**Hand-over after the customer visit: UV laser wafer scriber**

The customer makes LED chips on sapphire. They want an enclosed machine that scribes the streets of a wafer with a pulsed 355 nm beam; breaking is done elsewhere. We expect to sell 60 a year.

**Work.** Wafers up to 150 mm across and 0.675 mm thick arrive on tape in standard film frames: bore 194, outside 228, 212 across flats, 1.2 thick, two locating notches. Streets run in two directions at right angles. Grooves must be at least 15 µm deep, at most 6 µm wide, and within 5 µm of the street's middle. On 2-inch wafers with 0.35 mm streets they want 8 wafers an hour, 4,000 hours a year. Only tape may touch the wafer. It needs filtered air, and the dust must be drawn off.

**Operator.** Frames are loaded by hand through a clear opening of at least 480 x 360 mm, its sill 900 to 1,150 mm up. Opening it may take 60 N. The keyboard must adjust from 1,000 to 1,200 mm high.

**Safety.** Class 1 to IEC 60825-1 when shut. A shut service door or panel must withstand a 100 N pull.

**Site.** Clean room, 20 to 25 °C. At most 1,350 mm wide and 1,300 mm deep over handles and fittings, doors shut, and 2,400 mm high with its signal lamp. Screen, keyboard and what carries them may stand outside that. The floor allows 1,200 kg. The machine must roll into place, then stand level. One 230 V, 16 A circuit feeds it and any auxiliary unit. House air is 5.5 bar; house vacuum comes by a 12.7 mm bore hose.

**Money and shop.** Works cost: at most €120,000. We build laser machines in small series. There is no budget for tooling that serves a single part, and the assembly hoist lifts 400 kg.

## Design

## What the wafer asks of the motion

A 2-inch wafer has 51 / 0.35 = 145 streets each way, 290 in all. At 100 mm/s the longest takes 0.51 s. With 0.3 s to reverse, scribing takes at most 290 x 0.81 = 235 s of the 450 s allowed. Over 4,000 hours that is 8 x 290 x 4,000 = 9.3 million strokes a year.

A 150 mm wafer needs 150 mm of scribing travel plus run-up. With 5 mm at each end, reaching 100 mm/s takes 0.1² / (2 x 0.005) = 1 m/s². A 28 N motor gives that to 28 kg; I estimate the X carriage and table at 11 kg.

## Moving the wafer under a still beam

| Choice | Taken | Alternative, and why it loses |
|---|---|---|
| Scanning | Stage under a fixed objective | Mirror scanner: 75 mm at 20° needs f = 215 mm. With a 10 mm beam the spot is 4 x 0.355 x 215 / (π x 10) = 9.7 µm, over the 6 µm groove |
| Drive | Ironless linear motors | Ball screws: 9.3 million short strokes a year wear one stretch of thread |
| Guides | Preloaded rolling guides, size 15 | Air bearings: smoother, but dearer; the cost aim decides |
| Structure | Granite blocks with an aluminium deck | Welded steel bridge: needs stress relief and large-area grinding |
| Laser's place | On the granite, behind the stage | On the deck: 150 W of heat and cooling water above the wafer |

## One stiff loop, built in liftable blocks

The granite base is 1,094 x 950 x 100 mm: 104 dm³ x 2.9 = 301 kg. With riser and columns it comes to about 440 kg, more than the hoist lifts. So riser and four columns are separate blocks, bolted into bonded M12 inserts. The columns carry a 40 mm aluminium deck.

Four elastomer mounts isolate this stack from a welded table of 80 mm square tube. No panel touches the stone. On an uneven floor three castors can carry it all, 1,200 / 3 = 400 kg each. Castors for 350 kg would be too weak, so I buy 400 kg ones in a low build, 108 mm high. Levelling feet then lift them 4 mm clear.

## Stage, table and chuck

X travels ±80 mm. Y runs from -130 mm, where the frame lies about 200 mm behind the cabinet's front, to +115 mm. Theta turns from -15° to 105°: two directions at right angles, plus alignment.

The camera's objective stands 28 mm beside and 40 mm behind the beam. Y's 115 mm is that 40 plus the wafer's 75 mm radius. Both objectives share one aluminium holder, so their spacing drifts by 48.8 mm x 23 µm/m = 1.1 µm per kelvin. Over the site's 5 K, 40 x 0.023 x 5 = 4.6 µm of it lies across the street, nearly all the 5 µm allowed, so the controller resets the offset on a trial groove that the camera measures at each wafer's rim.

The chuck has a porous alumina plate 152 mm across, so the whole 150 mm wafer is supported through its tape. Open grooves would let the tape dip. Two pins locate the frame's notches and four magnets hold it.

A runaway of Y at its rated 58 N over 259 mm brings 15 J; each hydraulic buffer is rated at 18 J. At the motor's 173 N peak it would bring 45 J, so the drive gives that for at most 35 ms. This is enough to brake the 19 kg on the move from 300 mm/s: 19 x 0.3 / 173 = 0.033 s. A runaway that begins at that speed covers 16 mm in 35 ms and brings 15 + 0.9 + 115 x 0.016 = 17.7 J. If the peak comes late in the run, at 1.2 m/s, it covers 47 mm and makes that 21 J, over the rating. A stronger buffer, or a drive that gives its peak only for braking, must be settled before release. Y has no brake: with a door open its 58 N drive holds it against the push that seats a frame.

## Focus and dust

Z moves from -4 to +9 mm on a ball screw, with a power-off brake because the head hangs. At its lowest the nozzle clears the wafer by 5.2 mm and the frame's pins by 3.5 mm. Purge air leaves with the beam; a ring around it draws off the dust.

## Taking the beam upstairs

The beam climbs from the laser through a mirror housing and tube to the deck. It passes shutter, wave plate and expander, then turns down into the objective. The smallest bore before the objective is 9 mm. Sliding sleeves cover the joints, so tube and housing come out with the deck in place. Each mirror sits in a sprung cell with two fine screws.

## A door that rises past the operator

A side-hinged loading door would sweep the operator's place. Two parallel 240 mm arms a side lift it instead: 240 x (cos 6° + cos 30°) = 447 mm up and 95 mm out, always upright. Two gas springs carry it. The opening is 610 x 422 mm in the sheet and 539 x 401 mm between the linkage and under its tie bar.

Seven coded switches guard the loading door (two), front door, rear doors and upper side panels. Opening any of them drops the shutter, opens the laser's interlock and holds the drives still.

A 100 N pull at a side panel's lower corner can put 100 x 924 / 645 x 896 / 876 = 147 N on the nearest of its four latches. Taking 150 N at 25.9 mm from the edge of its square hole, a 3 mm latch cam sees 3,885 / 17.7 = 219 MPa there, against 235 MPa yield. The 7% left must also cover the compression latch's own pull and the sheet's tolerance, which I haven't counted, so these cams must become 4 mm thick, for 123 MPa.

The front and rear doors' free upper corners would pull off their 50 N magnetic catches, and nothing else would hold the lower doors' free bottom corners. So a cam lock sits near each of these five corners. A 100 N pull at a lower door's corner can put 100 x 529 / 476 x 554 / 506 = 122 N on its lock, the most of the five. At 24.9 mm, the longest lever to a keeper, the cam sees 122 x 24.9 / 17.7 = 172 MPa. The upper corners' keepers, 46 mm wide, 40 mm high and 2 mm thick, see 122 x 40 / 30.7 = 159 MPa, so they are of S235 too.

## Pieces for 60 machines a year

| Family | Material | Process, and what it asks of the shape |
|---|---|---|
| Base, riser, columns | Granite | Sawn, ground, lapped; threads only in bonded inserts |
| Deck, slides, rotary housing, chuck | Aluminium 6061-T6 | Milled, anodised; rail seats share a set-up with their ledge |
| Table frame | Steel S235 | Sawn tube and laser-cut plate, welded |
| Posts, doors, panels | Steel DC01, mostly 1.5 or 2 mm | Laser cut, bent, powder coated; open flanges for the brake |
| Optics covers | Aluminium 5052-H32 | Laser cut, mostly bent, black anodised |
| Roof frame, beam tube | Aluminium 6063-T6 | Sawn sections |
| Lift arms, latch cams, cam keepers | Steel S235 | Laser cut, keepers bent; arms reamed for bushes |
| Porous plate | Alumina | Pressed, fired, ground |
| Window | Amber acrylic, 5 mm | Laser cut |

The sheet and machined pieces need programs and simple jigs, not moulds. I buy motors, guides, bearing, scales, laser, optics, camera, filter unit, latches, hinges, gas springs, valves, drives and computer.

## Build order

1. Weld the table; fit feet, castors, bay floor and mounts.
2. Put in rack, computer, laser supply and valves.
3. Lower the base; add riser and columns.
4. Build Y, X, rotary table and chuck.
5. Fit first mirror, its housing, laser and beam tube.
6. Lower the deck with its focusing head; add optics and boards.
7. Fit posts, roof frame and fixed panels.
8. Hang doors, set keepers and the corner locks' cams, close sides and roof, add the console.

## Check against the brief

| Target | Verdict |
|---|---|
| 150 mm wafer in its frame | Met: 160 mm X travel, 152 mm porous plate |
| Two directions at right angles | Met: 120° of turn |
| Groove depth, width, position | To be tested |
| 8 wafers an hour, 4,000 hours a year | To be tested; scribing time fits |
| Only tape touches the wafer | Met: 5.2 mm least nozzle clearance |
| Filtered air, dust removal | To be tested; H14 unit rated at 450 m³/h |
| Clear opening, sill | Met: 539 x 401 mm, 1,026 mm |
| 60 N to open | To be tested |
| Keyboard height | Met: tray at 904 to 1,647 mm |
| Class 1 | To be tested |
| 100 N pull | Not shown yet: side panels need the thicker cams, and the lower doors' paddle latches a load rating from their maker; the doors' corner locks hold, with 172 of 235 MPa at 122 N |
| Size | Met: 1,207 wide, 1,163 deep, 2,159 mm high |
| 1,200 kg | To be tested: the pieces add up to about 1,075 kg |
| Rolls, then stands level | Met: any three of its 400 kg castors carry 1,200 kg; screw feet level it |
| One 16 A circuit | Open: 1.3 + 1.3 + 0.5 + 4 = 7.1 A, leaving 8.9 A for the chiller and service outlet; the chiller's running and starting current must still be added |
| House air and vacuum | Met: inlets for 5.5 bar air and a 12.7 mm bore |
| Clean room, 20 to 25 °C | To be tested, with groove position and the particles that the fans blow out |
| €120,000 | Not costed; rolling guides, bought units and tool-free sheet serve it |
| 400 kg hoist | Met: heaviest block 301 kg |
| No single-part tooling | Not costed: sheet and machined pieces need only simple drilling jigs, but the console rail's and light seals' profiles and the porous plate's press tool must come from suppliers' stock |

These four weak spots are still open:

- X leaves a 23 mm strip of a 150 mm wafer out of the camera's sight; nearly all of it is seen at the other scribing angle. X must reach -103 mm to show the rest, unless the buyer, still to be asked, can do without.
- The columns' outer inserts have only 14 mm of stone beside them, so their screws are held to 25 N m. A pull-out test this near an edge must prove the stone, or the columns and their inserts must move inward together.
- The first mirror is aimed with its housing off, under a service key that keeps the laser at alignment level. That beam could still hurt an eye, so the manual must demand 355 nm goggles for everyone near it and a screen round the open doors.
- The console has no counterbalance and must be held while its clamp is slack. It could drop on a hand, so a constant-force spring between rail and slider must carry its weight, still to be worked out.

The model doesn't show the console spring, the 4 mm side latch cams or the remedy for Y's runaway yet, and I hold its release for them. The manual must be ready before anyone aims a beam.

design.py (build123d, millimetres) builds the pieces and their assembly, and ends with product, the parts list, where each made piece names the folder of its shop programs. Its other words: bodies: what moves as one, the first standing still; joins: how the copies of a body hold; joints: a tree, each at 0 in the pose drawn; stops: copies that meet at the end of a range; loops: pins that close a linkage; couples: gears, screws, belts and cables; order: each copy with the way it comes from, and how far; show: about six seconds of the product at work; carries: the load of its use; yearly: how many are made in a year; spec: the ratings, loads, sizes and flows of such a product; drives: what moves each axis; tools: tool points with their payload; unit: two parts of one bought reducer or screw; harnesses: wires and cables with their ends, holds and runs, cut to length. Part 1 of 11:

FILE: design.py
"""Enclosed 355 nm laser wafer scriber: granite bridge, linear-motor X-Y stage, rotary vacuum chuck and focusing head."""
import math
from functools import cache

from build123d import *


# ---------------------------------------------------------------- main sizes
WIDTH, DEPTH, HEIGHT = 1200, 1040, 1770
SKIRT, WAIST, BROW = 60, 672, 1665  # lower edge, seam between lower and upper doors, seam under the fascia
POST, POST_R, POST_LIP = 60, 30, 22
SKIN, SHEET, GAP = 1.5, 2, 2  # panels; sheet that is tapped; half a seam
EDGE_BREAK = 0.3  # cut edges of large sheet are deburred and brushed to this radius in the flat; drawn square
PAN, HINGE_FLANGE, MULLION = 23.5, 18, 25
STAND_OFF = MULLION + SKIN  # from the skin to the frame
FRAME_X, FRAME_Y = WIDTH / 2 - STAND_OFF, DEPTH / 2 - STAND_OFF
SPAN_X, SPAN_Y = WIDTH / 2 - POST, DEPTH / 2 - POST

TUBE, TUBE_R, VENT = 80, 8, 6.5
TUBE_WALL, CASTOR_WALL = 5, 6
LEG_X, LEG_Y = FRAME_X - TUBE / 2, FRAME_Y - TUBE / 2
LEG_BOTTOM, FOOT_PLATE, BAY_FLOOR, TABLE_TOP = 88, 20, 212, 710
TABLE_PLATE = (780, 930, 8)
CASTOR_X, CASTOR_Y, CASTOR_H, CASTOR_STEM = 452, 330, 108, 19  # each screws into a foot plate under its rail
FOOT_THREAD = (44, 130)  # the wheels hang 4 over the floor; the feet screw in 14, and then clear it by 10
ISOLATOR_X, ISOLATOR_Y = 300, 415
BEAM_W, BEAM_H, BEAM_WALL = 40, 130, 5  # roof frame
ROOF_Z = HEIGHT - SKIN
FFU, FFU_H, FFU_Y = 575, 232, 92

GRANITE, GRANITE_TOP, ARRIS = (1094, 950, 100), 865, 2
RISER, RISER_Y, LEDGE, RISER_NOTCH, NOTCH_R = (520, 580, 80), -85, 40, (96, 130), 12
COLUMN, COLUMN_FOOT, COLUMN_X, COLUMN_YS = (116, 150, 330), 184, 455, (203, -394)
DECK, DECK_BAY = (1090, 940, 40), (250, -230, 395, -375)  # the bay is cut back for loading: both ends of its slanted edge
DECK_UNDER = GRANITE_TOP + COLUMN[2]
DECK_TOP = DECK_UNDER + DECK[2]

FOCUS_X, FOCUS_Y = 18, -80  # the beam's axis, and the stage's zero
X_TRAVEL, Y_TRAVEL, Z_RANGE, TURN_RANGE = (-80, 80), (-130, 115), (-4, 9), (-15, 105)  # Y: from loading until the wafer's front edge is under the camera
PAST_LIMIT = 2  # from the end of the working travel to the buffer
X_RANGE, Y_RANGE = ((low - PAST_LIMIT, high + PAST_LIMIT) for low, high in (X_TRAVEL, Y_TRAVEL))
GUIDE_H, RAIL_W, RAIL_H, RAIL_PITCH, BLOCK, BLOCK_HOLES = 16, 15, 10, 40, (32, 59), 25  # miniature guide, size 15
DATUM_W, RAIL_DATUM, BLOCK_DATUM = 6, 1.5, 2  # ledges that one rail of each pair and its blocks are pushed against
Y_BASE, Y_BASE_OFF, Y_RAIL, Y_GAUGE, Y_BLOCKS, Y_BLOCKS_OFF = (300, 440, 16), (8, -20), 440, 244, 102, -8
SADDLE_W, SADDLE_T, TRACK_SEAT, TRACK_BACK, X_RAIL, X_GAUGE, X_BLOCKS = 330, 17, 12, 180, 330, 170, 86
X_TRACK, Y_TRACK, POLE_PITCH = (50, 21, 8), (68, 30, 11), 30.5  # magnet tracks: depth, height, slot
CARRIAGE, CARRIAGE_T, ROTARY_H = 220, 17, 29
RING_BEARING, BEARING_SEAT, INNER_PCD, OUTER_PCD = (55, 88, 120, 15), 7, 65, 105  # bore, raceway, outside, width
TORQUE_MOTOR, MOTOR_SEAT = (136, 150, 190, 18), 8  # rotor bore, air gap, stator outside, stack
HUB_TOP, CHUCK_SHIM, CHUCK_D, CHUCK_T, POROUS_D, POROUS_T, GALLERY_Z = 38, 2, 220, 13, 152, 4, 4.5
HUB_D, HUB_FLANGE, HUB_BORE, HUB_SKIRT, SHIM_D = 212, 6, 30, TORQUE_MOTOR[0] - 0.1, 20  # the rotor is bonded on the skirt
WAFER_D, WAFER_T, TAPE_T = 150, 0.675, 0.1
Z_FACE, Z_MID, Z_GAUGE, Z_RAIL, Z_BLOCKS, Z_LEAD = 85, -7, 48, 150, 70, 1
Z_COLUMN_T, Z_COLUMN_TOP, HEAD_UNDER, SLIDE_T, HOLDER_Z, HOLDER_T, NUT_ARM_T = 15, 91, -87, 10, -85, 15, 12  # from the deck's top
Z_SCREW, VIEW = (-18, 126), (-28, 40)  # ball screw and viewing objective, from the beam

AXIS_H = 50  # height of the beam over the laser plate and over the deck
RISE_X, RISE_Y = 486, 385  # where the beam climbs from the laser to the deck
LASER_PLATE = (-397, 545, 312, 468, 20)
BOX_X, BOX_Y, BOX_H, BOX_LIP = (69, 531), (-220, 454), 146, 20
HOOD_W, HOOD_Y, HOOD_H, CHEEK = 132, (-220, 78), 193, 8

CONTROL_W = 163  # the narrow panel
RECESS, RECESS_Z, RECESS_DEPTH, OPENING = (654, 470), 1237, 25, (610, 422)
HATCH, HATCH_Z, WINDOW, WINDOW_UP, PANE_T = (648, 462, 22), 1236, (370, 248), 33, 5  # the loading door, shut
HANDLE_D, HANDLE_DOWN, HANDLE_OUT, HANDLE_X = 25, 158, 48, 260
LIFT_ARM, LIFT_SHUT, LIFT_SWING, LIFT_SPREAD = 240, 6, 144, 90  # parallel arms: length, degrees from plumb, swing, distance apart
LIFT_PIN, ARM_X, ARM_T, ARM_W, ARM_BORE, LUG_T = (1046, -38), 292.5, 5, 24, 10, 5  # lower door pin when shut: height, depth
BUSH_FLANGE, ARM_HUB, LINK_HUB = (15, 0.9), 8, 16  # each pin's shoulder, so long, turns in a flanged bush, and a long one guides each link
END_PLAY = 0.5  # of a bush on its shoulder; it stands out of its arm, so the plate's thickness takes none of this
STRUT_CRANK, STRUT_REACH, STRUT_LEAN, STRUT_X, TIE_ALONG = 40, 200, 9, 280, 185
HINGE_IN, HINGE_DEEP, DOOR_SWING = 9, 7, 111
UPPER_HINGES, LOWER_HINGES = 368, 190  # from the middle of the door
PADDLE, LOCK, RING_LATCH, SIDE_LATCH_Y, SIDE_LATCH_ZS = (99, 597), (-316, 779), (55, 758), 360, (953, 1598)
STOP_BUTTON, CABLE_HOLE, USB_PORT = (-419, 1079), (-438, 742), (-399, 742)
TOWER = (-445, -425)

TRACK_X, TRACK_Z, TRACK_L, TRACK_W, TRACK_D, TRACK_WALL, TRACK_MOUTH = -505, (BROW + WAIST) / 2, 956, 62, 20, 4, 42  # console rail
TRACK_PITCH, SLIDER_Z, SLIDER_L, CAP_PLUG, PIVOT_OUT, PIVOT_Z = 298, 868, 176, 18, 70, 874
SWING_ARM, SWING_ANGLE, SWING_RANGE, SWIVEL_ANGLE, SWIVEL_RANGE = (280, 52, 42), 206, (-10, 70), 3, (-75, 25)
TRAY, TRAY_X, TRAY_Z, TRAY_BACK, CARRIER = (526, 313, 3), -47, 975, 30, (510, 196, 15)
MONITOR, MONITOR_Z, MONITOR_BACK, MAST_D, MAST_FLAT = (360, 344, 55), 1222, 65, 56, 20
TILT_ANGLE, TILT_RANGE, YOKE_W, YOKE_H, YOKE_T, TILT_BORE = 6, (-11, 14), 48, 68, 3, 6.2  # the monitor leans in a yoke that a bolt clamps on the mast

REAR_SILL, RACK_X, RACK_IN, RACK_W, RACK_D, BEZEL_HOLE, BEZEL_Z = 140, 258, 45, 442, 380, (446, 408), 423
RACK_LEVELS = ((217, 135), (355, 92), (450, 176))  # power, drive and control module: underside, height
RACK_TOP, FAN_PITCH = 623, 88  # 7 under the rear rail
RUNNER, RUNNER_GAUGE = (16, 350, 3), 260  # ribs in the bay's floor, on which the power module slides
RACK_FOOT, DRAWER_GUIDE, DRAWER_SIDE, DRAWER_PLAY = 20, (15, 3, 336), 28, 1  # the guides are angles: legs, wall, length
COLLAR, BRIDGE, TIE_H = 1.5, (28, 6), 5  # forms of the turret punch: a tapped collar, a bridge for a cable tie

# ---------------------------------------------------------------- features
ADD, CUT = Mode.ADD, Mode.SUBTRACT
UP, DOWN, FORE, AFT, PORT, STARBOARD = (0, 0, 1), (0, 0, -1), (0, -1, 0), (0, 1, 0), (-1, 0, 0), (1, 0, 0)
FLIP, MIDDLE, SIDES = Rot(180, 0, 0), [(0, 0)], (-1, 1)


def grid(dx, dy, x=0, y=0):
    """The corners of a rectangle, or the two ends of a line."""
    return sorted({(x + i * dx / 2, y + j * dy / 2) for i in SIDES for j in SIDES})


def row(count, pitch, middle=0):
    return [middle + (k - (count - 1) / 2) * pitch for k in range(count)]


def polar(radius, degrees, x=0, y=0):
    return x + radius * math.cos(math.radians(degrees)), y + radius * math.sin(math.radians(degrees))


def circle(d, count, start=0):
    return [polar(d / 2, start + k * 360 / count) for k in range(count)]


def across(axis, a, b):
    """The sketch plane of a feature that runs from a to b along an axis. Its own axes: y z for X, x z for Y, x y for Z."""
    return {"X": Plane.YZ.offset(a), "Y": Plane.XZ.offset(-b), "Z": Plane.XY.offset(a)}[axis]


def outline(points, plane):
    """A sketch through points (u, v), or (u, v, corner radius)."""
    with BuildSketch(plane) as sketch:
        Polygon(*[p[:2] for p in points], align=None)
        for u, v, radius in sorted((p for p in points if len(p) > 2), key=lambda p: p[2]):
            fillet(sketch.vertices().sort_by_distance((u, v, 0))[0], radius)
    return sketch.sketch


def prism(points, a, b, axis="Z", mode=ADD):
    plane = across(axis, a, b)
    extrude(outline(points, plane), b - a, dir=plane.z_dir, mode=mode)


def turned(points, mode=ADD):
    revolve(outline(points, Plane.XZ), Axis.Z, mode=mode)


def slab(w, h, a, b, at=MIDDLE, r=0, axis="Z", mode=ADD):
    """Rectangles with corner radius r; a slot if r is half the width."""
    plane = across(axis, a, b)
    with BuildSketch(plane) as sketch:
        with Locations(*at):
            if 2 * r >= min(w, h):
                SlotOverall(max(w, h), min(w, h), rotation=90 * (h > w))
            elif r:
                RectangleRounded(w, h, r)
            else:
                Rectangle(w, h)
    extrude(sketch.sketch, b - a, dir=plane.z_dir, mode=mode)


def disc(d, a, b, at=MIDDLE, bore=0, axis="Z", mode=ADD):
    plane = across(axis, a, b)
    with BuildSketch(plane) as sketch:
        with Locations(*at):
            Circle(d / 2)
            if bore:
                Circle(bore / 2, mode=CUT)
    extrude(sketch.sketch, b - a, dir=plane.z_dir, mode=mode)


def hexagon(flats, a, b, mode=ADD):
    prism(circle(flats / math.cos(math.pi / 6), 6), a, b, mode=mode)


def block(x0, x1, y0, y1, z0, z1, r=0, mode=ADD):
    slab(abs(x1 - x0), abs(y1 - y0), z0, z1, [((x0 + x1) / 2, (y0 + y1) / 2)], r, mode=mode)


def folded(points, t, a, b, axis="Z"):
    """Sheet bent along points of one face, the metal on their left. The inner radius is t, unless a point gives the outer."""
    ways = [Vector(q[0] - p[0], q[1] - p[1]).normalized() for p, q in zip(points, points[1:])]
    near, far = [], []
    for p, before, after in zip(points, [ways[0], *ways], [*ways, ways[-1]]):
        turn = (before.cross(after).Z > 0.01) - (before.cross(after).Z < -0.01)
        along, outer = (before + after) * t / (1 + before.dot(after)), p[2] if len(p) > 2 else 2 * t
        radii = [(outer,), (outer - t,)][::turn] if turn else [(), ()]
        near.append((*p[:2], *radii[0]))
        far.append((p[0] - along.Y, p[1] + along.X, *radii[1]))
    prism(near + far[::-1], a, b, axis)


def pan(w, h, deep=PAN, t=SKIN, left=None, right=None, top=None):
    """A panel with its face at z = 0 and four flanges toward -z."""
    x, y = w / 2, h / 2
    folded([(x, -(right or deep)), (x, 0), (-x, 0), (-x, -(left or deep))], t, 2 * t - y, y - 2 * t, "Y")
    folded([(y, -(top or deep)), (y, 0), (-y, 0), (-y, -deep)], t, 2 * t - x, x - 2 * t, "X")


def box_tube(w, h, wall, r, a, b, axis):
    slab(w, h, a, b, r=r, axis=axis)
    slab(w - 2 * wall, h - 2 * wall, a, b, r=max(r - wall, 0), axis=axis, mode=CUT)


def lead_in(d, places, size=0.5):
    """Chamfers at the mouths of bores; each place has z pointing out of its bore."""
    with Locations(*[place * Pos(0, 0, -size / 2) for place in places]):
        Cone(d / 2, d / 2 + size, size, mode=CUT)


def channel(points, w, a, b):
    """A groove w wide along points, as a cutter of that size leaves it."""
    with BuildSketch(Plane.XY.offset(a)) as sketch:
        for p, q in zip(points, points[1:]):
            SlotCenterPoint((Vector(p) + Vector(q)) / 2, q, w)
    extrude(sketch.sketch, b - a, dir=UP, mode=CUT)


def arc_groove(x, radius, degrees, w, a, b, axis="Z"):
    """A groove w wide round (x, 0), its ends centred at those angles."""
    plane = across(axis, a, b)
    with BuildSketch(plane) as sketch:
        with BuildLine(mode=Mode.PRIVATE):
            arc = CenterArc((x, 0), radius, degrees[0], degrees[1] - degrees[0])
        SlotArc(arc, w)
    extrude(sketch.sketch, b - a, dir=plane.z_dir, mode=CUT)


def barbs(w, h, t, y=0):
    """Two catches that snap behind a panel t thick, on a body w wide."""
    for side in SIDES:
        prism([(side * (w / 2 - 0.5), -t - 0.1), (side * (w / 2 + 0.4), -t - 0.1), (side * (w / 2 - 0.5), -t - 5)], y - h / 2, y + h / 2, "Y")


def face(origin, x_dir, z_dir):
    return Plane(origin, x_dir, z_dir).location


def on(frames, points, z=0, turn=Location()):
    """Places at points on one frame, or on each of several."""
    return [frame * Pos(x, y, z) * turn for frame in (frames if isinstance(frames, list) else [frames]) for x, y in points]


def back_to_back(places):
    """Pairs of guide blocks, the first of each turned round, so that both grease nipples look away from the other block."""
    return [at if k % 2 else at * HALF_TURN for k, at in enumerate(places)]


def xyz(frame, *point):
    return [round(v, 3) for v in (frame * Pos(*point or (0, 0, 0))).position]


def way_of(frame, direction=(0, 0, 1)):
    return tuple(round(v, 5) + 0 for v in (frame * Pos(*direction)).position - frame.position)


def formed(top, underside, places):
    """Forms raised from the top of a sheet; the shape of their underside stands one sheet lower."""
    for shape, mode, drop in ((top, ADD, 0), (underside, CUT, -SHEET)):
        with Locations(*on(places, MIDDLE, drop)):
            add(shape, mode=mode)


def rib(w, length, h):
    with BuildPart() as p:
        with BuildSketch():
            RectangleRounded(w + 2 * h, length + 2 * h, w / 4 + h)
        extrude(amount=h, taper=45)
    return p.part


def bridge(length, w, h):
    with BuildPart() as p:
        prism([(-length / 2, 0), (length / 2, 0), (length / 2 - h, h), (h - length / 2, h)], -w / 2, w / 2, "Y")
    return p.part


MOUTHS = {"D-sub 9": (17, 8.4), "D-sub 15": (25.3, 8.4), "D-sub 25": (39, 8.4), "USB-A": (12.5, 5.2), "USB-B": (8.5, 7.8), "RJ45": (11.8, 8), "C13": (24.5, 16.5),
          "M23": (23, 23), "BNC": (9.7, 9.7), "fitting": (8, 8), "pluggable 5.08 2": (10.4, 7), "JST XH 2": (6, 4.2), "JST XH 14": (36, 4.2),
          "pluggable 3.81 6": (23.6, 6), "SMA": (6.4, 6.4), "barrel": (6, 6)}


def port(plug, at, out, along=STARBOARD):
    """A socket for that plug, in the frame of its unit."""
    return plug, face(at, along, out)


def sockets(ports):
    """The mouths of a bought unit's sockets, each round the insulator that carries its contacts."""
    for plug, place in ports.values():
        w, h = MOUTHS[plug]
        with BuildSketch(place) as mouth:
            for wall, mode in ((0, ADD), (1.5, CUT)):
                if w == h:
                    Circle(w / 2 - wall, mode=mode)
                else:
                    Trapezoid(w - 2 * wall, h - 2 * wall, 80 if "D-sub" in plug else 90, mode=mode)
        extrude(mouth.sketch, 6, dir=way_of(place, DOWN), mode=CUT)


# The four sides of the cabinet: x to the right of someone facing it, y up from the floor, z outward.
FLOOR = Location()
FRONT, REAR = face((0, -DEPTH / 2, 0), (1, 0, 0), (0, -1, 0)), face((0, DEPTH / 2, 0), (-1, 0, 0), (0, 1, 0))
LEFT, RIGHT = face((-WIDTH / 2, 0, 0), (0, -1, 0), (-1, 0, 0)), face((WIDTH / 2, 0, 0), (0, 1, 0), (1, 0, 0))
TO_FRONT, TO_REAR, TO_LEFT, TO_RIGHT = (Location((0, 0, 0), side.orientation) for side in (FRONT, REAR, LEFT, RIGHT))
HALF_TURN, QUARTER_TURN = Rot(0, 0, 180), Rot(0, 0, 90)

# ---------------------------------------------------------------- fasteners
PITCH = {3: 0.5, 4: 0.7, 5: 0.8, 6: 1, 8: 1.25, 10: 1.5, 12: 1.75, 16: 2, 20: 2.5}
CLEARANCE = {3: 3.4, 4: 4.5, 5: 5.5, 6: 6.6, 8: 9, 10: 11, 12: 13.5}
COUNTERBORE = {3: 6.5, 4: 8, 5: 10, 6: 11, 8: 15, 10: 18, 12: 20}
CAP_HEAD = {3: (5.5, 2.5), 4: (7, 3), 5: (8.5, 4), 6: (10, 5), 8: (13, 6), 10: (16, 8), 12: (18, 10)}  # head, key
BUTTON_HEAD = {3: (5.7, 1.65, 2), 4: (7.6, 2.2, 2.5), 5: (9.5, 2.75, 3), 6: (10.5, 3.3, 4)}  # head, height, key
NUT = {3: (5.5, 2.4), 4: (7, 3.2), 5: (8, 4.7), 6: (10, 5.2)}
SHOULDER = {6: (8, 13, 3, 5), 8: (10, 16, 7, 13), 12: (16, 24, 11, 18), 16: (20, 30, 14, 22)}  # by thread: shoulder, head, head height, thread length; M6 with a low head, ISO 7379 from M8
PANEL_NUT = {8: (11, 3, 0.75), 12: (17, 4, 1), 16: (20, 4, 1), 22: (27, 5, 1), 30: (36, 6, 1.5), 63: (70, 6, 1.5)}  # flats, height, pitch
INSERT = {6: (12, 20), 8: (15, 25), 12: (16, 40)}  # outside, length
PRESSED_SHANK = {"Clinch nut": 5.4, "Standoff": 4.2}  # M4 and M3
WASHER_M3, SETTING_HOLE = (7, 3.2, 0.5), 4.5  # outside, bore, thickness; under it a hole in which the piece is set by 0.75 each way
LOCK_WASHER_T = 0.9  # over its teeth, which bite through the paint
PRESS, SLIP, BOND = -0.02, 0.02, 0.1  # a hole over its pin
DOWEL_FLOAT = 1.5  # each way along its slot
HARDWARE = {}


class Fasteners:
    """A set of like fasteners. Each place lies on the face that bears on the work, with z pointing out of it."""

    def __init__(self, kind, d, length, places):
        self.d, self.length, self.places = d, length, places
        self.reach = length + (SHOULDER[d][3] if kind == "Shoulder screw" else 2 * d if kind == "Spacer" else 0)
        self.hole = d + 1.8 if kind == "Weld stud" else PRESSED_SHANK.get(kind) or CLEARANCE.get(d)
        name = f"{kind} {'M' * (kind != 'Dowel')}{d}" + (f"x{length}" if length else "")
        so_far = HARDWARE.setdefault(name, (kind, d, length, []))[3]
        self.names = [f"{name}-{len(so_far) + k + 1}" for k in range(len(places))]
        so_far += places

    def along(self, z, turn=Location()):
        return [place * Pos(0, 0, z) * turn for place in self.places]

    def within(self, part, at):
        """The places that meet a piece, in its own frame, over all its copies."""
        box, found = part.bounding_box(optimal=False), {}
        for frame in at if isinstance(at, list) else [at]:
            for place in self.places:
                own = frame.inverse() * place
                ends = list(zip(own.position, (own * Pos(0, 0, -(self.length or 10))).position))
                if all(min(e) < high + 0.1 and max(e) > low - 0.1 for e, low, high in zip(ends, box.min, box.max)):
                    found[tuple(round(v, 2) for e in ends for v in e)] = own
        return list(found.values())


def bores(places, d, top, bottom):
    with Locations(*[place * Pos(0, 0, (top + bottom) / 2) for place in places]):
        Cylinder(d / 2, top - bottom, mode=CUT)


def clear(piece, at, *sets, sunk=0):
    """Clearance holes for sets of screws, counterbored if the heads are sunk; and the holes for clinch nuts and standoffs."""
    for screws in sets:
        places = screws.within(piece.part, at)
        bores(places, screws.hole, 0, -screws.length - 2)
        if sunk:
            bores(places, COUNTERBORE[screws.d], sunk, 0)


def setting_holes(piece, at, *sets):
    """Wide holes for screws on washers."""
    for _, screws in sets:
        bores(screws.within(piece.part, at), SETTING_HOLE, 0, -screws.length)


def tap(piece, at, *sets, through=0):
    """Tapped holes: two pitches past the tip and drilled two more, or on through the wall."""
    for screws in sets:
        places, pitch = screws.within(piece.part, at), PITCH[screws.d]
        bores(places, screws.d, 0, -screws.reach - (through or 2 * pitch))
        if not through:
            bores(places, screws.d - pitch, 0, -screws.reach - 4 * pitch)


def collars(piece, at, grip, *sets):
    """Tapped collars, drawn out of the back of a sheet, for screws that grip so much."""
    for screws in sets:
        places = screws.within(piece.part, at)
        with Locations(*on(places, MIDDLE, -grip - SHEET - COLLAR / 2)):
            Cylinder((screws.d + SHEET) / 2, COLLAR)
        bores(places, screws.d, 0, -screws.length)


def ream(piece, at, *sets, fit=PRESS, through=0):
    """Reamed holes for dowels, 1 deeper than the pin goes and drilled 2 more, or on through the wall."""
    for pins in sets:
        places = pins.within(piece.part, at)
        bores(places, pins.d + fit, 1 + through, -pins.length - 1 - through)
        if not through:
            bores(places, pins.d - 0.2, 3, -pins.length - 3)


def locate(at, pins, deep):
    """A reamed hole for the first of two dowels and a slot toward it for the second, which takes up their pitch and the plate's growth."""
    hole, slot = (at.inverse() * place * Pos(0, 0, -pins.length / 2) for place in pins.places)
    bores([hole], pins.d + SLIP, deep, 0)
    along = (hole.position - slot.position).normalized() * DOWEL_FLOAT
    channel([tuple(slot.position + along * side)[:2] for side in SIDES], pins.d + SLIP, 0, deep)


def seat(piece, at, *sets):
    """Holes in granite for bonded inserts and dowels."""
    for each in sets:
        outside, length = (each.d, each.length) if each.length else INSERT[each.d]
        bores(each.within(piece.part, at), outside + BOND, 0, -length)


def clinch(piece, at, *sets):
    """Holes for clinch studs."""
    for fixed, _ in sets:
        bores(fixed.within(piece.part, at), fixed.d - 0.05, 0, -fixed.length - 1)


def cap(d, length, places):
    return Fasteners("Cap screw", d, length, places)


def button(d, length, places):
    return Fasteners("Button screw", d, length, places)


def washered(length, places):
    """M3 washers at places, and the cap screws on them."""
    return Fasteners("Washer", 3, 0, places), cap(3, length, on(places, MIDDLE, WASHER_M3[2]))


def dowels(d, length, places):
    """Dowels that stand half in each of two pieces, whose joint is at places."""
    return Fasteners("Dowel", d, length, on(places, MIDDLE, length / 2))


def inserts(screws, grip):
    return Fasteners("Insert", screws.d, 0, screws.along(-grip))


def studs(d, length, feet, grip, sheet=0):
    """Studs that stand on a panel at feet, and their nuts if they have a grip: welded on, or clinched flush into a sheet so thick and painted over."""
    fixed = Fasteners("Clinch stud" if sheet else "Weld stud", d, length, [foot * Pos(0, 0, length - sheet) for foot in feet])
    return fixed, grip and Fasteners("Nut", d, 0, [foot * Pos(0, 0, grip) for foot in feet])


def clinch_nuts(heads, grip=SHEET):
    """M4 nuts pressed into the back of a sheet, for screws that grip so much."""
    return Fasteners("Clinch nut", 4, 0, on(heads, MIDDLE, -grip - SHEET, FLIP))


def panel_nuts(d, places, t):
    return Fasteners("Panel nut", d, 0, on(places, MIDDLE, -t, FLIP))


@cache
def make_fastener(kind, d, length):
    with BuildPart() as p:
        if kind == "Cap screw":
            head, key = CAP_HEAD[d]
            turned([(0, -length), (d / 2, -length), (d / 2, 0), (head / 2, 0), (head / 2, 0.9 * d), (head / 2 - 0.1 * d, d), (0, d)])
            hexagon(key, 0.45 * d, d, CUT)
        elif kind == "Button screw":
            head, high, key = BUTTON_HEAD[d]
            turned([(0, -length), (d / 2, -length), (d / 2, 0), (head / 2, 0), (head / 2, 0.2 * high), (0.38 * head, 0.72 * high, high), (0.25 * head, high), (0, high)])
            hexagon(key, 0.35 * high, high, CUT)
        elif kind == "Thumb screw":
            turned([(0, -length), (d / 2, -length), (d / 2, 0), (5.5, 0), (5.5, 8, 1), (0, 8)])
            slab(12, 1, 6.5, 8, mode=CUT)
        elif kind == "Shoulder screw":
            shank, head, high, thread = SHOULDER[d]
            turned([(0, -length - thread), (d / 2, -length - thread), (d / 2, -length), (shank / 2, -length), (shank / 2, 0), (head / 2, 0), (head / 2, high), (0, high)])
            hexagon(shank / 2, high / 3, high, CUT)
        elif kind == "Spacer":
            hexagon(NUT[d][0], -length, 0)
            disc(d, -length - 2 * d, -length)
            disc(d, -2.5 * d, 0, mode=CUT)
        elif kind == "Weld stud":
            disc(d, -length, 0)
            disc(d + 1.5, -length, 0.8 - length)
        elif kind == "Clinch stud":
            disc(d, 0, length)
        elif kind == "Clinch nut":
            disc(PRESSED_SHANK[kind], -0.9, 0, bore=d)
            disc(7.9, 0, 2, bore=d)
        elif kind == "Standoff":
            disc(PRESSED_SHANK[kind], 0, length, bore=d)
        elif kind == "Dowel":
            disc(d, 0, length)
            chamfer(p.edges().filter_by(GeomType.CIRCLE), d / 10)
        elif kind == "Set screw":
            disc(d, -length, 0)
            hexagon(d / 2, -d / 2, 0, CUT)
        elif kind == "Washer":
            disc(WASHER_M3[0], 0, WASHER_M3[2], bore=WASHER_M3[1])
        elif kind == "Lock washer":
            disc(2 * d, 0, LOCK_WASHER_T, bore=d + 0.3)
            with PolarLocations(d, 8):
                Box(d / 2, d / 4, 3 * LOCK_WASHER_T, mode=CUT)
        elif kind == "Lock nut":
            flats, high = NUT[d]
            hexagon(flats, 0, high)
            disc(flats - 1, high, d + 1)
            disc(d, 0, d + 1, mode=CUT)
        elif kind == "Insert":
            disc(INSERT[d][0], -INSERT[d][1], 0, bore=d)
        else:
            flats, high = (NUT if kind == "Nut" else PANEL_NUT)[d][:2]
            hexagon(flats, 0, high)
            disc(d, 0, high, mode=CUT)
    return p.part


def hardware(name):
    kind, d, length, places = HARDWARE[name]
    return [place * Pos(0, 0, -length * (kind in ("Clinch stud", "Standoff", "Dowel"))) * make_fastener(kind, d, length) for place in places]


# ================================================================ table frame and granite
CORNERS = [((1, 1), 0), ((-1, 1), 90), ((-1, -1), 180), ((1, -1), 270)]
LEG_AT = [Pos(i * LEG_X, j * LEG_Y, LEG_BOTTOM) * Rot(0, 0, turn) for (i, j), turn in CORNERS]
FOOT_AT = on(FLOOR, [(i * LEG_X, j * LEG_Y) for (i, j), _ in CORNERS])
UPPER_RAIL_Z, LOWER_RAIL_Z = TABLE_TOP - TUBE / 2, BAY_FLOOR - TUBE / 2
FRONT_RAIL_AT, REAR_RAIL_AT = Pos(0, -LEG_Y, UPPER_RAIL_Z), Pos(0, LEG_Y, UPPER_RAIL_Z)
LOWER_RAIL_AT = [turn * Pos(0, -LEG_Y, LOWER_RAIL_Z) for turn in (FLOOR, HALF_TURN)]
CASTOR_RAIL_AT = [turn * Pos(0, -CASTOR_Y, LOWER_RAIL_Z) for turn in (FLOOR, HALF_TURN)]
SIDE_RAIL_AT = [Pos(side * LEG_X, 0, z) for z in (LOWER_RAIL_Z, UPPER_RAIL_Z) for side in SIDES]
TABLE_PLATE_AT, BAY_FLOOR_AT = Pos(0, 0, TABLE_TOP), Pos(0, 0, BAY_FLOOR)
FLOOR_VENT, FLOOR_VENTS = (8, 44), [(x, y) for x in row(20, 20, 250) for y in row(2, 54, 118)]  # the cabinet's air leaves here
RUNNERS = grid(RUNNER_GAUGE, 0, -RACK_X, DEPTH / 2 - RACK_IN - SHEET - RACK_D / 2)
CASTOR_AT = [Pos(x, y, BAY_FLOOR - TUBE - FOOT_PLATE) * Rot(0, 0, 180 * (x < 0)) for x, y in grid(2 * CASTOR_X, 2 * CASTOR_Y)]
ISOLATORS = grid(2 * ISOLATOR_X, 2 * ISOLATOR_Y)
ISOLATOR_AT = on(TABLE_PLATE_AT, ISOLATORS, TABLE_PLATE[2])
GRANITE_AT, RISER_AT, DECK_AT = Pos(0, 0, GRANITE_TOP), Pos(0, RISER_Y, GRANITE_TOP), Pos(0, 0, DECK_TOP)
COLUMN_AT = on(GRANITE_AT, [(side * COLUMN_X, y) for y in COLUMN_YS for side in SIDES])

FLOOR_SCREWS = button(5, 10, on(BAY_FLOOR_AT, grid(0, 2 * LEG_Y) + grid(0, 2 * CASTOR_Y), SHEET))
ISOLATOR_SCREWS = cap(8, 12, on(ISOLATOR_AT, grid(120, 0), 5))
RISER_SCREWS = cap(12, 50, on(RISER_AT, grid(RISER[0] - 48, RISER[1] - 56), LEDGE - 12))
COLUMN_HOLES, STRAP_T = (140, 108), 3  # the outer inserts keep 14 of stone; their screws are tightened to 25 N m
COLUMN_STRAP_AT = on(COLUMN_AT, grid(COLUMN_HOLES[0], 0), LEDGE)
COLUMN_SCREWS = cap(12, 65, on(COLUMN_AT, grid(*COLUMN_HOLES), LEDGE + STRAP_T))
DECK_SCREWS = cap(12, 50, on(COLUMN_AT, grid(0, 90), COLUMN[2] + DECK[2] - 13))
RISER_INSERTS, COLUMN_INSERTS, DECK_INSERTS = inserts(RISER_SCREWS, LEDGE - 12), inserts(COLUMN_SCREWS, LEDGE + STRAP_T), inserts(DECK_SCREWS, DECK[2] - 13)
BASE_EYES = Fasteners("Insert", 12, 0, [GRANITE_AT * Pos(x, y, -GRANITE[2] / 2) * Rot(0, math.copysign(90, x), 0) for x, y in grid(GRANITE[0], 460)])  # for eye bolts
RISER_EYES, DECK_EYES = Fasteners("Insert", 12, 0, on(RISER_AT, grid(0, 240), RISER[2])), grid(760, 360, 0, 40)  # for eye bolts
RESTRAINTS = grid(680, 0, 0, 30)  # bolts that hang free through the table plate, and catch the granite in transport or an earthquake
RESTRAINT_BOLTS = Fasteners("Shoulder screw", 12, 60, on(GRANITE_AT, RESTRAINTS, -GRANITE[2] - 60, FLIP))
RESTRAINT_INSERTS = inserts(RESTRAINT_BOLTS, RESTRAINT_BOLTS.length)
SIDE_INSERTS = Fasteners("Insert", 6, 0, [at * Pos(-COLUMN[0] / 2, y, z) * TO_LEFT for at in COLUMN_AT for y, z in ((-30, 190), (-10, 150))])  # in a column's flank, for accessories


@cache
def make_leg():
    with BuildPart() as p:
        box_tube(TUBE, TUBE, TUBE_WALL, TUBE_R, 0, TABLE_TOP - LEG_BOTTOM, "Z")
        tap(p, LEG_AT, POST_SCREWS, HINGE_SCREWS, MULLION_SCREW, EARTH_SCREWS, through=2)
    return p.part


@cache
def make_foot_plate():
    with BuildPart() as p:
        slab(TUBE, TUBE, 0, FOOT_PLATE, r=TUBE_R)
        disc(20, 0, FOOT_PLATE, mode=CUT)
    return p.part


@cache
def make_leg_cap():
    with BuildPart() as p:
        slab(TUBE - 4, TUBE - 4, 0, 3, r=TUBE_R - 2)
        disc(VENT, 0, 3, mode=CUT)
    return p.part


def cross_rail(at, *screws, wall=TUBE_WALL):
    with BuildPart() as p:
        box_tube(TUBE, TUBE, wall, TUBE_R, TUBE - FRAME_X, FRAME_X - TUBE, "X")
        disc(VENT, -TUBE / 2, 0, [(TUBE, 0)], mode=CUT)
        tap(p, at, *screws, through=10)
    return p.part


def make_front_rail():
    return cross_rail(FRONT_RAIL_AT, STAY_PINS, KEY_BRACKET_SCREWS, CAM_KEEPER_SCREWS, *PADDLE_KEEPER_SCREWS)


def make_rear_rail():
    return cross_rail(REAR_RAIL_AT, REAR_KEEPER_SCREWS, UTILITY_SPACERS, CLEAT_SCREWS)


@cache
def make_lower_rail():
    return cross_rail(LOWER_RAIL_AT, FLOOR_SCREWS, UTILITY_SPACERS, CLEAT_SCREWS, SILL_KEEPER_SCREWS)


@cache
def make_castor_rail():
    return cross_rail(CASTOR_RAIL_AT, FLOOR_SCREWS, wall=CASTOR_WALL)


@cache
def make_side_rail():
    with BuildPart() as p:
        box_tube(TUBE, TUBE, TUBE_WALL, TUBE_R, TUBE - FRAME_Y, FRAME_Y - TUBE, "Y")
        disc(VENT, -TUBE / 2, 0, mode=CUT)
        tap(p, SIDE_RAIL_AT, SIDE_SPACERS, SIDE_PEGS, EARTH_SCREWS, BOND_SCREWS, POST_BOND_SCREWS, through=10)
    return p.part


def make_table_plate():
    with BuildPart() as p:
        w, d, t = TABLE_PLATE
        slab(w, d, 0, t, r=10)
        disc(20.5, 0, t, RESTRAINTS, mode=CUT)
        tie_slots("Table plate-1", TABLE_PLATE_AT, t)
        tap(p, TABLE_PLATE_AT, ISOLATOR_SCREWS, through=2)
    return p.part


def make_bay_floor():
    with BuildPart() as p:
        slab(2 * (FRAME_X - TUBE) - 7, DEPTH - 2 * RACK_IN, 0, SHEET)
        slab(*FLOOR_VENT, 0, SHEET, FLOOR_VENTS, r=FLOOR_VENT[0] / 2, mode=CUT)
        disc(DRAIN_HOLE, 0, SHEET, [tuple(DRAIN[:2])], mode=CUT)
        formed(rib(*RUNNER), rib(*RUNNER), on(FLOOR, RUNNERS, SHEET))
        tie_bridges("Bay floor-1", BAY_FLOOR_AT)
        clear(p, BAY_FLOOR_AT, FLOOR_SCREWS)
        collars(p, BAY_FLOOR_AT, EAR_T, BAY_UNIT_SCREWS, DEBRIS_FILTER_SCREWS)
        collars(p, BAY_FLOOR_AT, SHEET, MANIFOLD_STAND_SCREWS, RACK_FLOOR_SCREWS)
    return p.part


@cache
def make_levelling_foot():
    with BuildPart() as p:
        turned([(0, 0), (39, 0), (39, 4), (42, 4), (42, 25, 2), (16, 35), (0, 35)])
        hexagon(22, 35, FOOT_THREAD[0] - 1)
        disc(20, FOOT_THREAD[0] - 1, FOOT_THREAD[1])
    return p.part


@cache
def make_foot_nut():
    with BuildPart() as p:
        hexagon(30, 0, 10)
        disc(20, 0, 10, mode=CUT)
    return p.part


CASTOR_WHEEL, CASTOR_TRAIL = 75, 28
CASTOR_AXLE = (CASTOR_TRAIL, CASTOR_WHEEL / 2 - CASTOR_H)


@cache
def make_castor_fork():
    with BuildPart() as p:
        disc(20, 0, CASTOR_STEM)
        hexagon(46, -6, 0)
        disc(58, -20, -6)
        x, z = CASTOR_AXLE
        prism([(-20, -20), (26, -20), (x + 14, z - 12, 8), (x - 14, z - 12, 8)], -21, 21, "Y")
        block(-30, 60, -17, 17, -CASTOR_H, -24, mode=CUT)
        disc(10, -24, 24, [CASTOR_AXLE], axis="Y")
    return p.part


@cache
def make_castor_wheel():
    with BuildPart() as p:
        disc(CASTOR_WHEEL, -16, 16, [CASTOR_AXLE], axis="Y")
        fillet(p.edges().filter_by(GeomType.CIRCLE), 4)
        disc(10, -16, 16, [CASTOR_AXLE], axis="Y", mode=CUT)
    return p.part


@cache
def make_isolator():
    with BuildPart() as p:
        high = GRANITE_TOP - GRANITE[2] - TABLE_TOP - TABLE_PLATE[2]
        slab(146, 94, 0, 5, r=30)
        turned([(0, 5), (45, 5), (45, 22), (36, 26), (36, high - 8), (44, high - 8), (44, high), (9.8, high), (9.8, high + 13), (8, high + 15), (0, high + 15)])
        clear(p, ISOLATOR_AT, ISOLATOR_SCREWS)
    return p.part


def make_granite_base():
    with BuildPart() as p:
        w, d, t = GRANITE
        slab(w, d, -t, 0)
        chamfer(p.edges().group_by(Axis.Z)[-1], ARRIS)
        disc(20, -t, 20 - t, ISOLATORS, mode=CUT)
        seat(p, GRANITE_AT, RISER_INSERTS, COLUMN_INSERTS, LASER_PLATE_INSERTS, LASER_PLATE_DOWELS, BASE_EYES, RESTRAINT_INSERTS)
    return p.part


def make_granite_riser():
    with BuildPart() as p:
        w, d, t = RISER
        slab(w, d, 0, t)
        chamfer(p.edges().group_by(Axis.Z)[-1], ARRIS)
        slab(*RISER_NOTCH, LEDGE, t, grid(w, d), r=NOTCH_R, mode=CUT)
        clear(p, RISER_AT, RISER_SCREWS, sunk=12)
        seat(p, RISER_AT, Y_BASE_INSERTS, TRACK_BAR_INSERTS, Y_BASE_DOWELS, RISER_EYES)
    return p.part


@cache
def make_granite_column():
    with BuildPart() as p:
        w, d, h = COLUMN
        slab(COLUMN_FOOT, d, 0, LEDGE)
        slab(w, d, LEDGE, h)
        clear(p, COLUMN_AT, COLUMN_SCREWS)
        seat(p, COLUMN_AT, DECK_INSERTS, SIDE_INSERTS)
    return p.part


@cache
def make_column_strap():
    with BuildPart() as p:  # spreads the screws' force over the stone
        slab(23, COLUMN[1] - 8, 0, STRAP_T, r=2)
        disc(CLEARANCE[12], 0, STRAP_T, grid(0, COLUMN_HOLES[1]), mode=CUT)
    return p.part


def make_optics_deck():
    with BuildPart() as p:
        w, d, t = DECK
        x0, y0, x1, y1 = DECK_BAY
        half = [(x0, y0, 20), (x1, y1, 20), (x1, -d / 2), (w / 2, -d / 2), (w / 2, d / 2)]
        prism(half + [(-q[0], *q[1:]) for q in half[::-1]], -t, 0)
        block(FOCUS_X + Z_MID - 47, FOCUS_X + Z_MID + 47, FOCUS_Y + 56, FOCUS_Y + 104, -t, 0, r=6, mode=CUT)  # the focus slide passes here
        disc(20, -t, 0, [(RISE_X, RISE_Y), (FOCUS_X, FOCUS_Y), (FOCUS_X + VIEW[0], FOCUS_Y + VIEW[1])], mode=CUT)
        disc(SLEEVE_D + 1, -t, SLEEVE_LAP - t, [(RISE_X, RISE_Y)], mode=CUT)
        disc(15, -t, 0, [HOME_LEAD_HOLE, LAMP_LEAD_HOLE], mode=CUT)
        disc(12, -24, 0, DECK_EYES, mode=CUT)
        disc(12 - PITCH[12], -28, 0, DECK_EYES, mode=CUT)
        ream(p, DECK_AT, HEAD_BRACKET_DOWELS)
        clear(p, DECK_AT, DECK_SCREWS, sunk=13)
        clear(p, DECK_AT, CHEEK_SCREWS)
        tap(p, DECK_AT, HEAD_BRACKET_SCREWS, Z_STAND_SCREWS, PERISCOPE_SCREWS, MIRROR_STAND_SCREWS, LENS_STAND_SCREWS, OPTICS_BRACKET_SCREWS, DUMP_SCREWS, LAMP_SCREWS)
        tap(p, DECK_AT, BOX_WALL_SCREWS, BOX_SILL_SCREWS, BOARD_STAND_SCREWS, DETECTOR_SPACERS, DECK_STRIP_SCREWS, STOP_BRACKET_SCREWS, TUBE_CLAMP_SCREWS, COUPLING_SCREWS, CLIP_SCREWS, BOND_SCREWS)
    return p.part


# ================================================================ X-Y stage, rotary table and chuck
STAGE = Pos(FOCUS_X, FOCUS_Y, GRANITE_TOP + RISER[2])
Y_BASE_AT = STAGE * Pos(*Y_BASE_OFF)
Y_WAY = STAGE * Pos(0, 0, Y_BASE[2])
SADDLE_AT = Y_WAY * Pos(0, 0, GUIDE_H)
X_WAY = SADDLE_AT * Pos(0, 0, SADDLE_T)
CARRIAGE_AT = X_WAY * Pos(0, 0, GUIDE_H)
ROTARY_AT = CARRIAGE_AT * Pos(0, 0, CARRIAGE_T)
BEARING_AT, TORQUE_MOTOR_AT, ROTARY_LID_AT = (ROTARY_AT * Pos(0, 0, z) for z in (BEARING_SEAT, MOTOR_SEAT, ROTARY_H))
CHUCK_AT = ROTARY_AT * Pos(0, 0, HUB_TOP + CHUCK_SHIM)
TAPE_AT = CHUCK_AT * Pos(0, 0, CHUCK_T)
CHUCK_BARB_AT = CHUCK_AT * Pos(1 - CHUCK_D / 2, 0, GALLERY_Z) * TO_LEFT
CHUCK_FEET, FRAME_MAGNETS = circle(176, 3), circle(204, 4, 45)
FRAME_NOTCHES, NOTCH_ROOT, PIN_EAR = (-60.4, 63.5), 89, 6  # film frame 150
FRAME_PIN_XY = [(x - math.copysign(1.6, x), NOTCH_ROOT + 3.5) for x in FRAME_NOTCHES]  # the frame is pushed home on two pins
VACUUM_RINGS, VACUUM_GROOVE = (44, 88, 132), 3  # under the porous plate

Y_RAIL_AT = on(Y_BASE_AT, grid(Y_GAUGE, 0), Y_BASE[2])
X_RAIL_AT = on(X_WAY, grid(0, X_GAUGE), turn=QUARTER_TURN)
NIPPLE_H = 13  # of a guide block's grease nipple, over the rail's seat
Y_BLOCK_AT = back_to_back(on(Y_WAY, grid(Y_GAUGE, Y_BLOCKS, Y_BASE_OFF[0], Y_BLOCKS_OFF)))
X_BLOCK_AT = back_to_back(on(X_WAY * QUARTER_TURN, grid(X_GAUGE, X_BLOCKS)))

# A magnet track runs along its own x, with its closed back at y = 0 and its slot open toward -y.
TRACK_SPINE, COIL_L, COIL_HEAD, TRACK_BAR_T, Y_TRACK_X = 10, 4 * POLE_PITCH, 12, 17, -247
X_TRACK_LINE = SADDLE_AT * Pos(0, TRACK_BACK, TRACK_SEAT)
LONG_TRACK_AT, SHORT_TRACK_AT = X_TRACK_LINE * Pos(2 * POLE_PITCH, 0), X_TRACK_LINE * Pos(-3 * POLE_PITCH, 0)
TRACK_BAR_AT = STAGE * Pos(Y_TRACK_X, 0) * QUARTER_TURN
Y_TRACK_AT = TRACK_BAR_AT * Pos(0, 0, TRACK_BAR_T)
X_COIL_AT = X_TRACK_LINE * Pos(0, -X_TRACK[0] - 1 - COIL_HEAD / 2, X_TRACK[1] + 2)
Y_COIL_AT = Y_TRACK_AT * Pos(0, -Y_TRACK[0] - 1 - COIL_HEAD / 2, Y_TRACK[1] + 2)
COIL_SINK_AT = X_WAY * Pos(-SADDLE_W / 2, 0)
FIN_GAP, FIN_H, SINK_SLOTS = 2, 4, [(14, row(12, 4, -11)), (27, row(2, 4, -43))]
SINK_COVER_W = 22

SINK_COVER_AT = COIL_SINK_AT * Pos(SINK_COVER_W / 2 - 70, 0, SINK_SLOTS[1][0] - SHEET)

# Two hydraulic buffers ride under each slide, one facing each way, and meet a block at each end. A runaway of Y brings up to 17.7 J,
# which they take with 2.2 kN; the guide blocks stay on their rails to the end of the stroke
STOP, BUMPER_T = (42, 16, GUIDE_H - 1), 3
BUFFER, BUFFER_STROKE, BUFFER_CAP = (12, 1, 56), 10, (10, 6)  # thread, pitch, length; the cap: diameter, height
BUFFER_HOLDER, BUFFER_SEAT, BUFFER_GAUGE, BUFFER_DROP = (56, 24, 4), 3, 16, 6.5  # the holder: width, length, corners; it is keyed in a pocket so deep
BUFFER_TIP = BUFFER[2] / 2 + BUFFER_STROKE + BUFFER_CAP[1]
STOP_REACH = BUFFER_TIP + STOP[1] / 2
Y_STOP_LINE, X_STOP_LINE = Y_WAY * Pos(44, 0), X_WAY * Pos(22, 8) * Rot(0, 0, -90)
END_STOP_AT = [line * Pos(-side * BUFFER_GAUGE / 2, end + side * STOP_REACH) for line, ends in ((Y_STOP_LINE, Y_RANGE), (X_STOP_LINE, X_RANGE)) for side, end in zip(SIDES, ends)]
BUFFER_HOLDER_AT = on([Y_STOP_LINE, X_STOP_LINE], MIDDLE, GUIDE_H, FLIP)
BUFFER_AT = [line * Pos(-side * BUFFER_GAUGE / 2, 0, GUIDE_H - BUFFER_DROP) * way for line in (Y_STOP_LINE, X_STOP_LINE) for side, way in zip(SIDES, (TO_FRONT, TO_REAR))]
# The Y and X read heads hang on angles at the saddle's right edge and the carriage's front edge, and look at upright scales. The angle's screws set yaw
# and track, the head's its ride height, all from outside and on the live signal. The table's head stands on a block whose screws lie under the hub's bore.
# Each head has a plug
READ_HEAD, READ_HOLES, READ_HOLES_BACK, READ_GAP, SCALE = (14, 36), 26, 10, 0.8, (8, 280, 1)
READER_ANGLE, Y_READER, SCALE_LAND = (20, 30, 4), -52, 300
READ_POCKET, READER_BLOCK_H, ENCODER_R, ENCODER_Z = 9, 14, 21, 8
READER_ANGLE_AT = [SADDLE_AT * Pos(SADDLE_W / 2, Y_READER) * QUARTER_TURN, CARRIAGE_AT * Pos(0, -CARRIAGE / 2)]
READER_BLOCK_AT = ROTARY_AT * Pos(READ_HEAD[0] - ENCODER_R, 0, -READ_POCKET)
SCALE_AT = [at * Pos(sum(ends) / 2, 0, -(READER_ANGLE[1] + READ_HEAD[0]) / 2) * TO_FRONT * QUARTER_TURN for at, ends in zip(READER_ANGLE_AT, (Y_RANGE, X_RANGE))]
READ_HEAD_AT = [*on(READER_ANGLE_AT, [(0, -SCALE[2] - READ_GAP)], -READER_ANGLE[1] / 2),
                ROTARY_AT * Pos(READ_HEAD[0] / 2 - ENCODER_R, 0, ENCODER_Z - SCALE[2] - READ_GAP) * TO_RIGHT]
LEAD_WAY = 6  # grooves that take the read heads' leads to the three stage cables
Y_LEAD_WAY, X_LEAD_WAY = [(SADDLE_W / 2 + 2, -18), (-10, -18), (-40, 0), (-160, 0)], [(X_BLOCKS / 2, -112), (X_BLOCKS / 2, -35), (87, 40), (87, 112)]
TURN_LEAD_WAY = [(-ENCODER_R, 18), (-ENCODER_R, 35), (-68, 55), (-68, 92)]
TURN_STOP_R, TURN_STOP, OVERTRAVEL = 101, 210, 2  # the pin that ends the table's turn: radius, angle, degrees past the range
TURN_STOP_AT = ROTARY_AT * Pos(*polar(TURN_STOP_R, TURN_STOP), HUB_TOP - 16)
TURN_STOP_ARC = [TURN_STOP + end + side * OVERTRAVEL for side, end in zip(SIDES, TURN_RANGE)]
ROTARY_BACK = ROTARY_AT * Pos(0, CARRIAGE / 2, ROTARY_H / 2) * TO_REAR
JUNCTION_AT, CABLE_PLATE_AT = ROTARY_BACK * Pos(-74, -1.5), ROTARY_BACK * Pos(54, 0)


def rail_screws(at, length):
    return cap(3, 12, on(at, [(0, y) for y in row(round(length / RAIL_PITCH), RAIL_PITCH)], RAIL_H - 4.5))


def track_holes(pairs):
    return [(x, -4) for x in row(pairs, 2 * POLE_PITCH)]


Y_BASE_SCREWS = cap(6, 20, on(Y_BASE_AT, grid(180, 400) + grid(180, 0), Y_BASE[2] - 7))
TRACK_BAR_SCREWS = cap(6, 20, on(TRACK_BAR_AT, [(x, -40) for x in row(3, 160)], TRACK_BAR_T - 7))
Y_BASE_INSERTS, TRACK_BAR_INSERTS = inserts(Y_BASE_SCREWS, Y_BASE[2] - 7), inserts(TRACK_BAR_SCREWS, TRACK_BAR_T - 7)
Y_BASE_DOWELS, ROTARY_DOWELS = dowels(6, 20, on(Y_BASE_AT, grid(0, 360, -40))), dowels(5, 12, on(ROTARY_AT, [(98, -80), (-98, 80)]))
ROTARY_DOWEL_DEPTH = 7  # of the hole and the slot under the rotary housing
Y_RAIL_SCREWS, X_RAIL_SCREWS = rail_screws(Y_RAIL_AT, Y_RAIL), rail_screws(X_RAIL_AT, X_RAIL)
SADDLE_SCREWS, CARRIAGE_SCREWS = (cap(3, 16, on(at, grid(BLOCK_HOLES, BLOCK_HOLES), GUIDE_H + 12.5)) for at in (Y_BLOCK_AT, X_BLOCK_AT))
Y_TRACK_SCREWS = cap(4, 35, on(Y_TRACK_AT, track_holes(7), Y_TRACK[1] - 4))
X_TRACK_SCREWS = cap(4, 25, on(LONG_TRACK_AT, track_holes(3), X_TRACK[1] - 4) + on(SHORT_TRACK_AT, track_holes(2), X_TRACK[1] - 4))
COIL_HOLES = grid(3 * POLE_PITCH, 0)
X_COIL_SCREWS, Y_COIL_SCREWS = cap(4, 16, on(X_COIL_AT, COIL_HOLES, 9)), cap(4, 12, on(Y_COIL_AT, COIL_HOLES, 5))
COIL_SINK_SCREWS, SINK_COVER_SCREWS = cap(4, 12, on(COIL_SINK_AT, grid(0, 60, 9), 5)), cap(3, 8, on(SINK_COVER_AT, grid(0, 104, -4), SHEET))
Y_STOP_SCREWS, X_STOP_SCREWS = (cap(6, 16, on(at, grid(26, 0), 8)) for at in (END_STOP_AT[:2], END_STOP_AT[2:]))
Y_BUFFER_SCREWS, X_BUFFER_SCREWS = (cap(4, 20, on(at, grid(42, 0), 10)) for at in BUFFER_HOLDER_AT)
READER_SCREWS = [washered(length, on(at, grid(READ_HOLES, 0, 0, -READ_HOLES_BACK), grip)) for at, grip, length in zip(READ_HEAD_AT, (READER_ANGLE[2], READER_ANGLE[2], READ_HEAD[0]), (10, 10, 20))]
READER_MOUNT_SCREWS = [*[washered(12, on(at * TO_FRONT, grid(READ_HOLES, 0, 0, SADDLE_T / 2), READER_ANGLE[2])) for at in READER_ANGLE_AT], washered(20, on(READER_BLOCK_AT, grid(0, 12), READER_BLOCK_H))]
ROTARY_SCREWS = button(5, 40, on(ROTARY_LID_AT, grid(CARRIAGE - 24, CARRIAGE - 24), SHEET))
OUTER_RING_SCREWS = cap(5, 16, on(BEARING_AT, circle(OUTER_PCD, 8), RING_BEARING[3] - 5.5))
HUB_SCREWS = cap(5, 20, on(ROTARY_AT, circle(INNER_PCD, 8), HUB_TOP - 6))
CHUCK_SCREWS = cap(4, 12, on(CHUCK_AT, CHUCK_FEET, 5))
FRAME_PINS = Fasteners("Dowel", 3, 10, on(TAPE_AT, FRAME_PIN_XY, 2.5))
JUNCTION_SCREWS, CABLE_PLATE_SCREWS = cap(3, 10, on(JUNCTION_AT, grid(0, 14, 46), 4)), button(3, 8, on(CABLE_PLATE_AT, [(-24, -8), (24, 8)], SHEET))


def make_y_base():
    with BuildPart() as p:
        w, d, t = Y_BASE
        x, y, _ = xyz(Y_BASE_AT.inverse() * SCALE_AT[0])
        near, far = row(2, SCALE_LAND, y)
        land = [(w / 2, near - 14, 8), (x, near, 3), (x, far, 3), (w / 2, far + 14, 8)]  # for the scale
        prism([(-w / 2, d / 2, 3), (-w / 2, -d / 2, 3), (w / 2, -d / 2, 3), *land, (w / 2, d / 2, 3)], 0, t)
        slab(DATUM_W, d, t, t + RAIL_DATUM, [((Y_GAUGE - RAIL_W - DATUM_W) / 2, 0)])
        locate(Y_BASE_AT, Y_BASE_DOWELS, t)
        clear(p, Y_BASE_AT, Y_BASE_SCREWS, sunk=7)
        tap(p, Y_BASE_AT, Y_RAIL_SCREWS, Y_STOP_SCREWS)
    return p.part
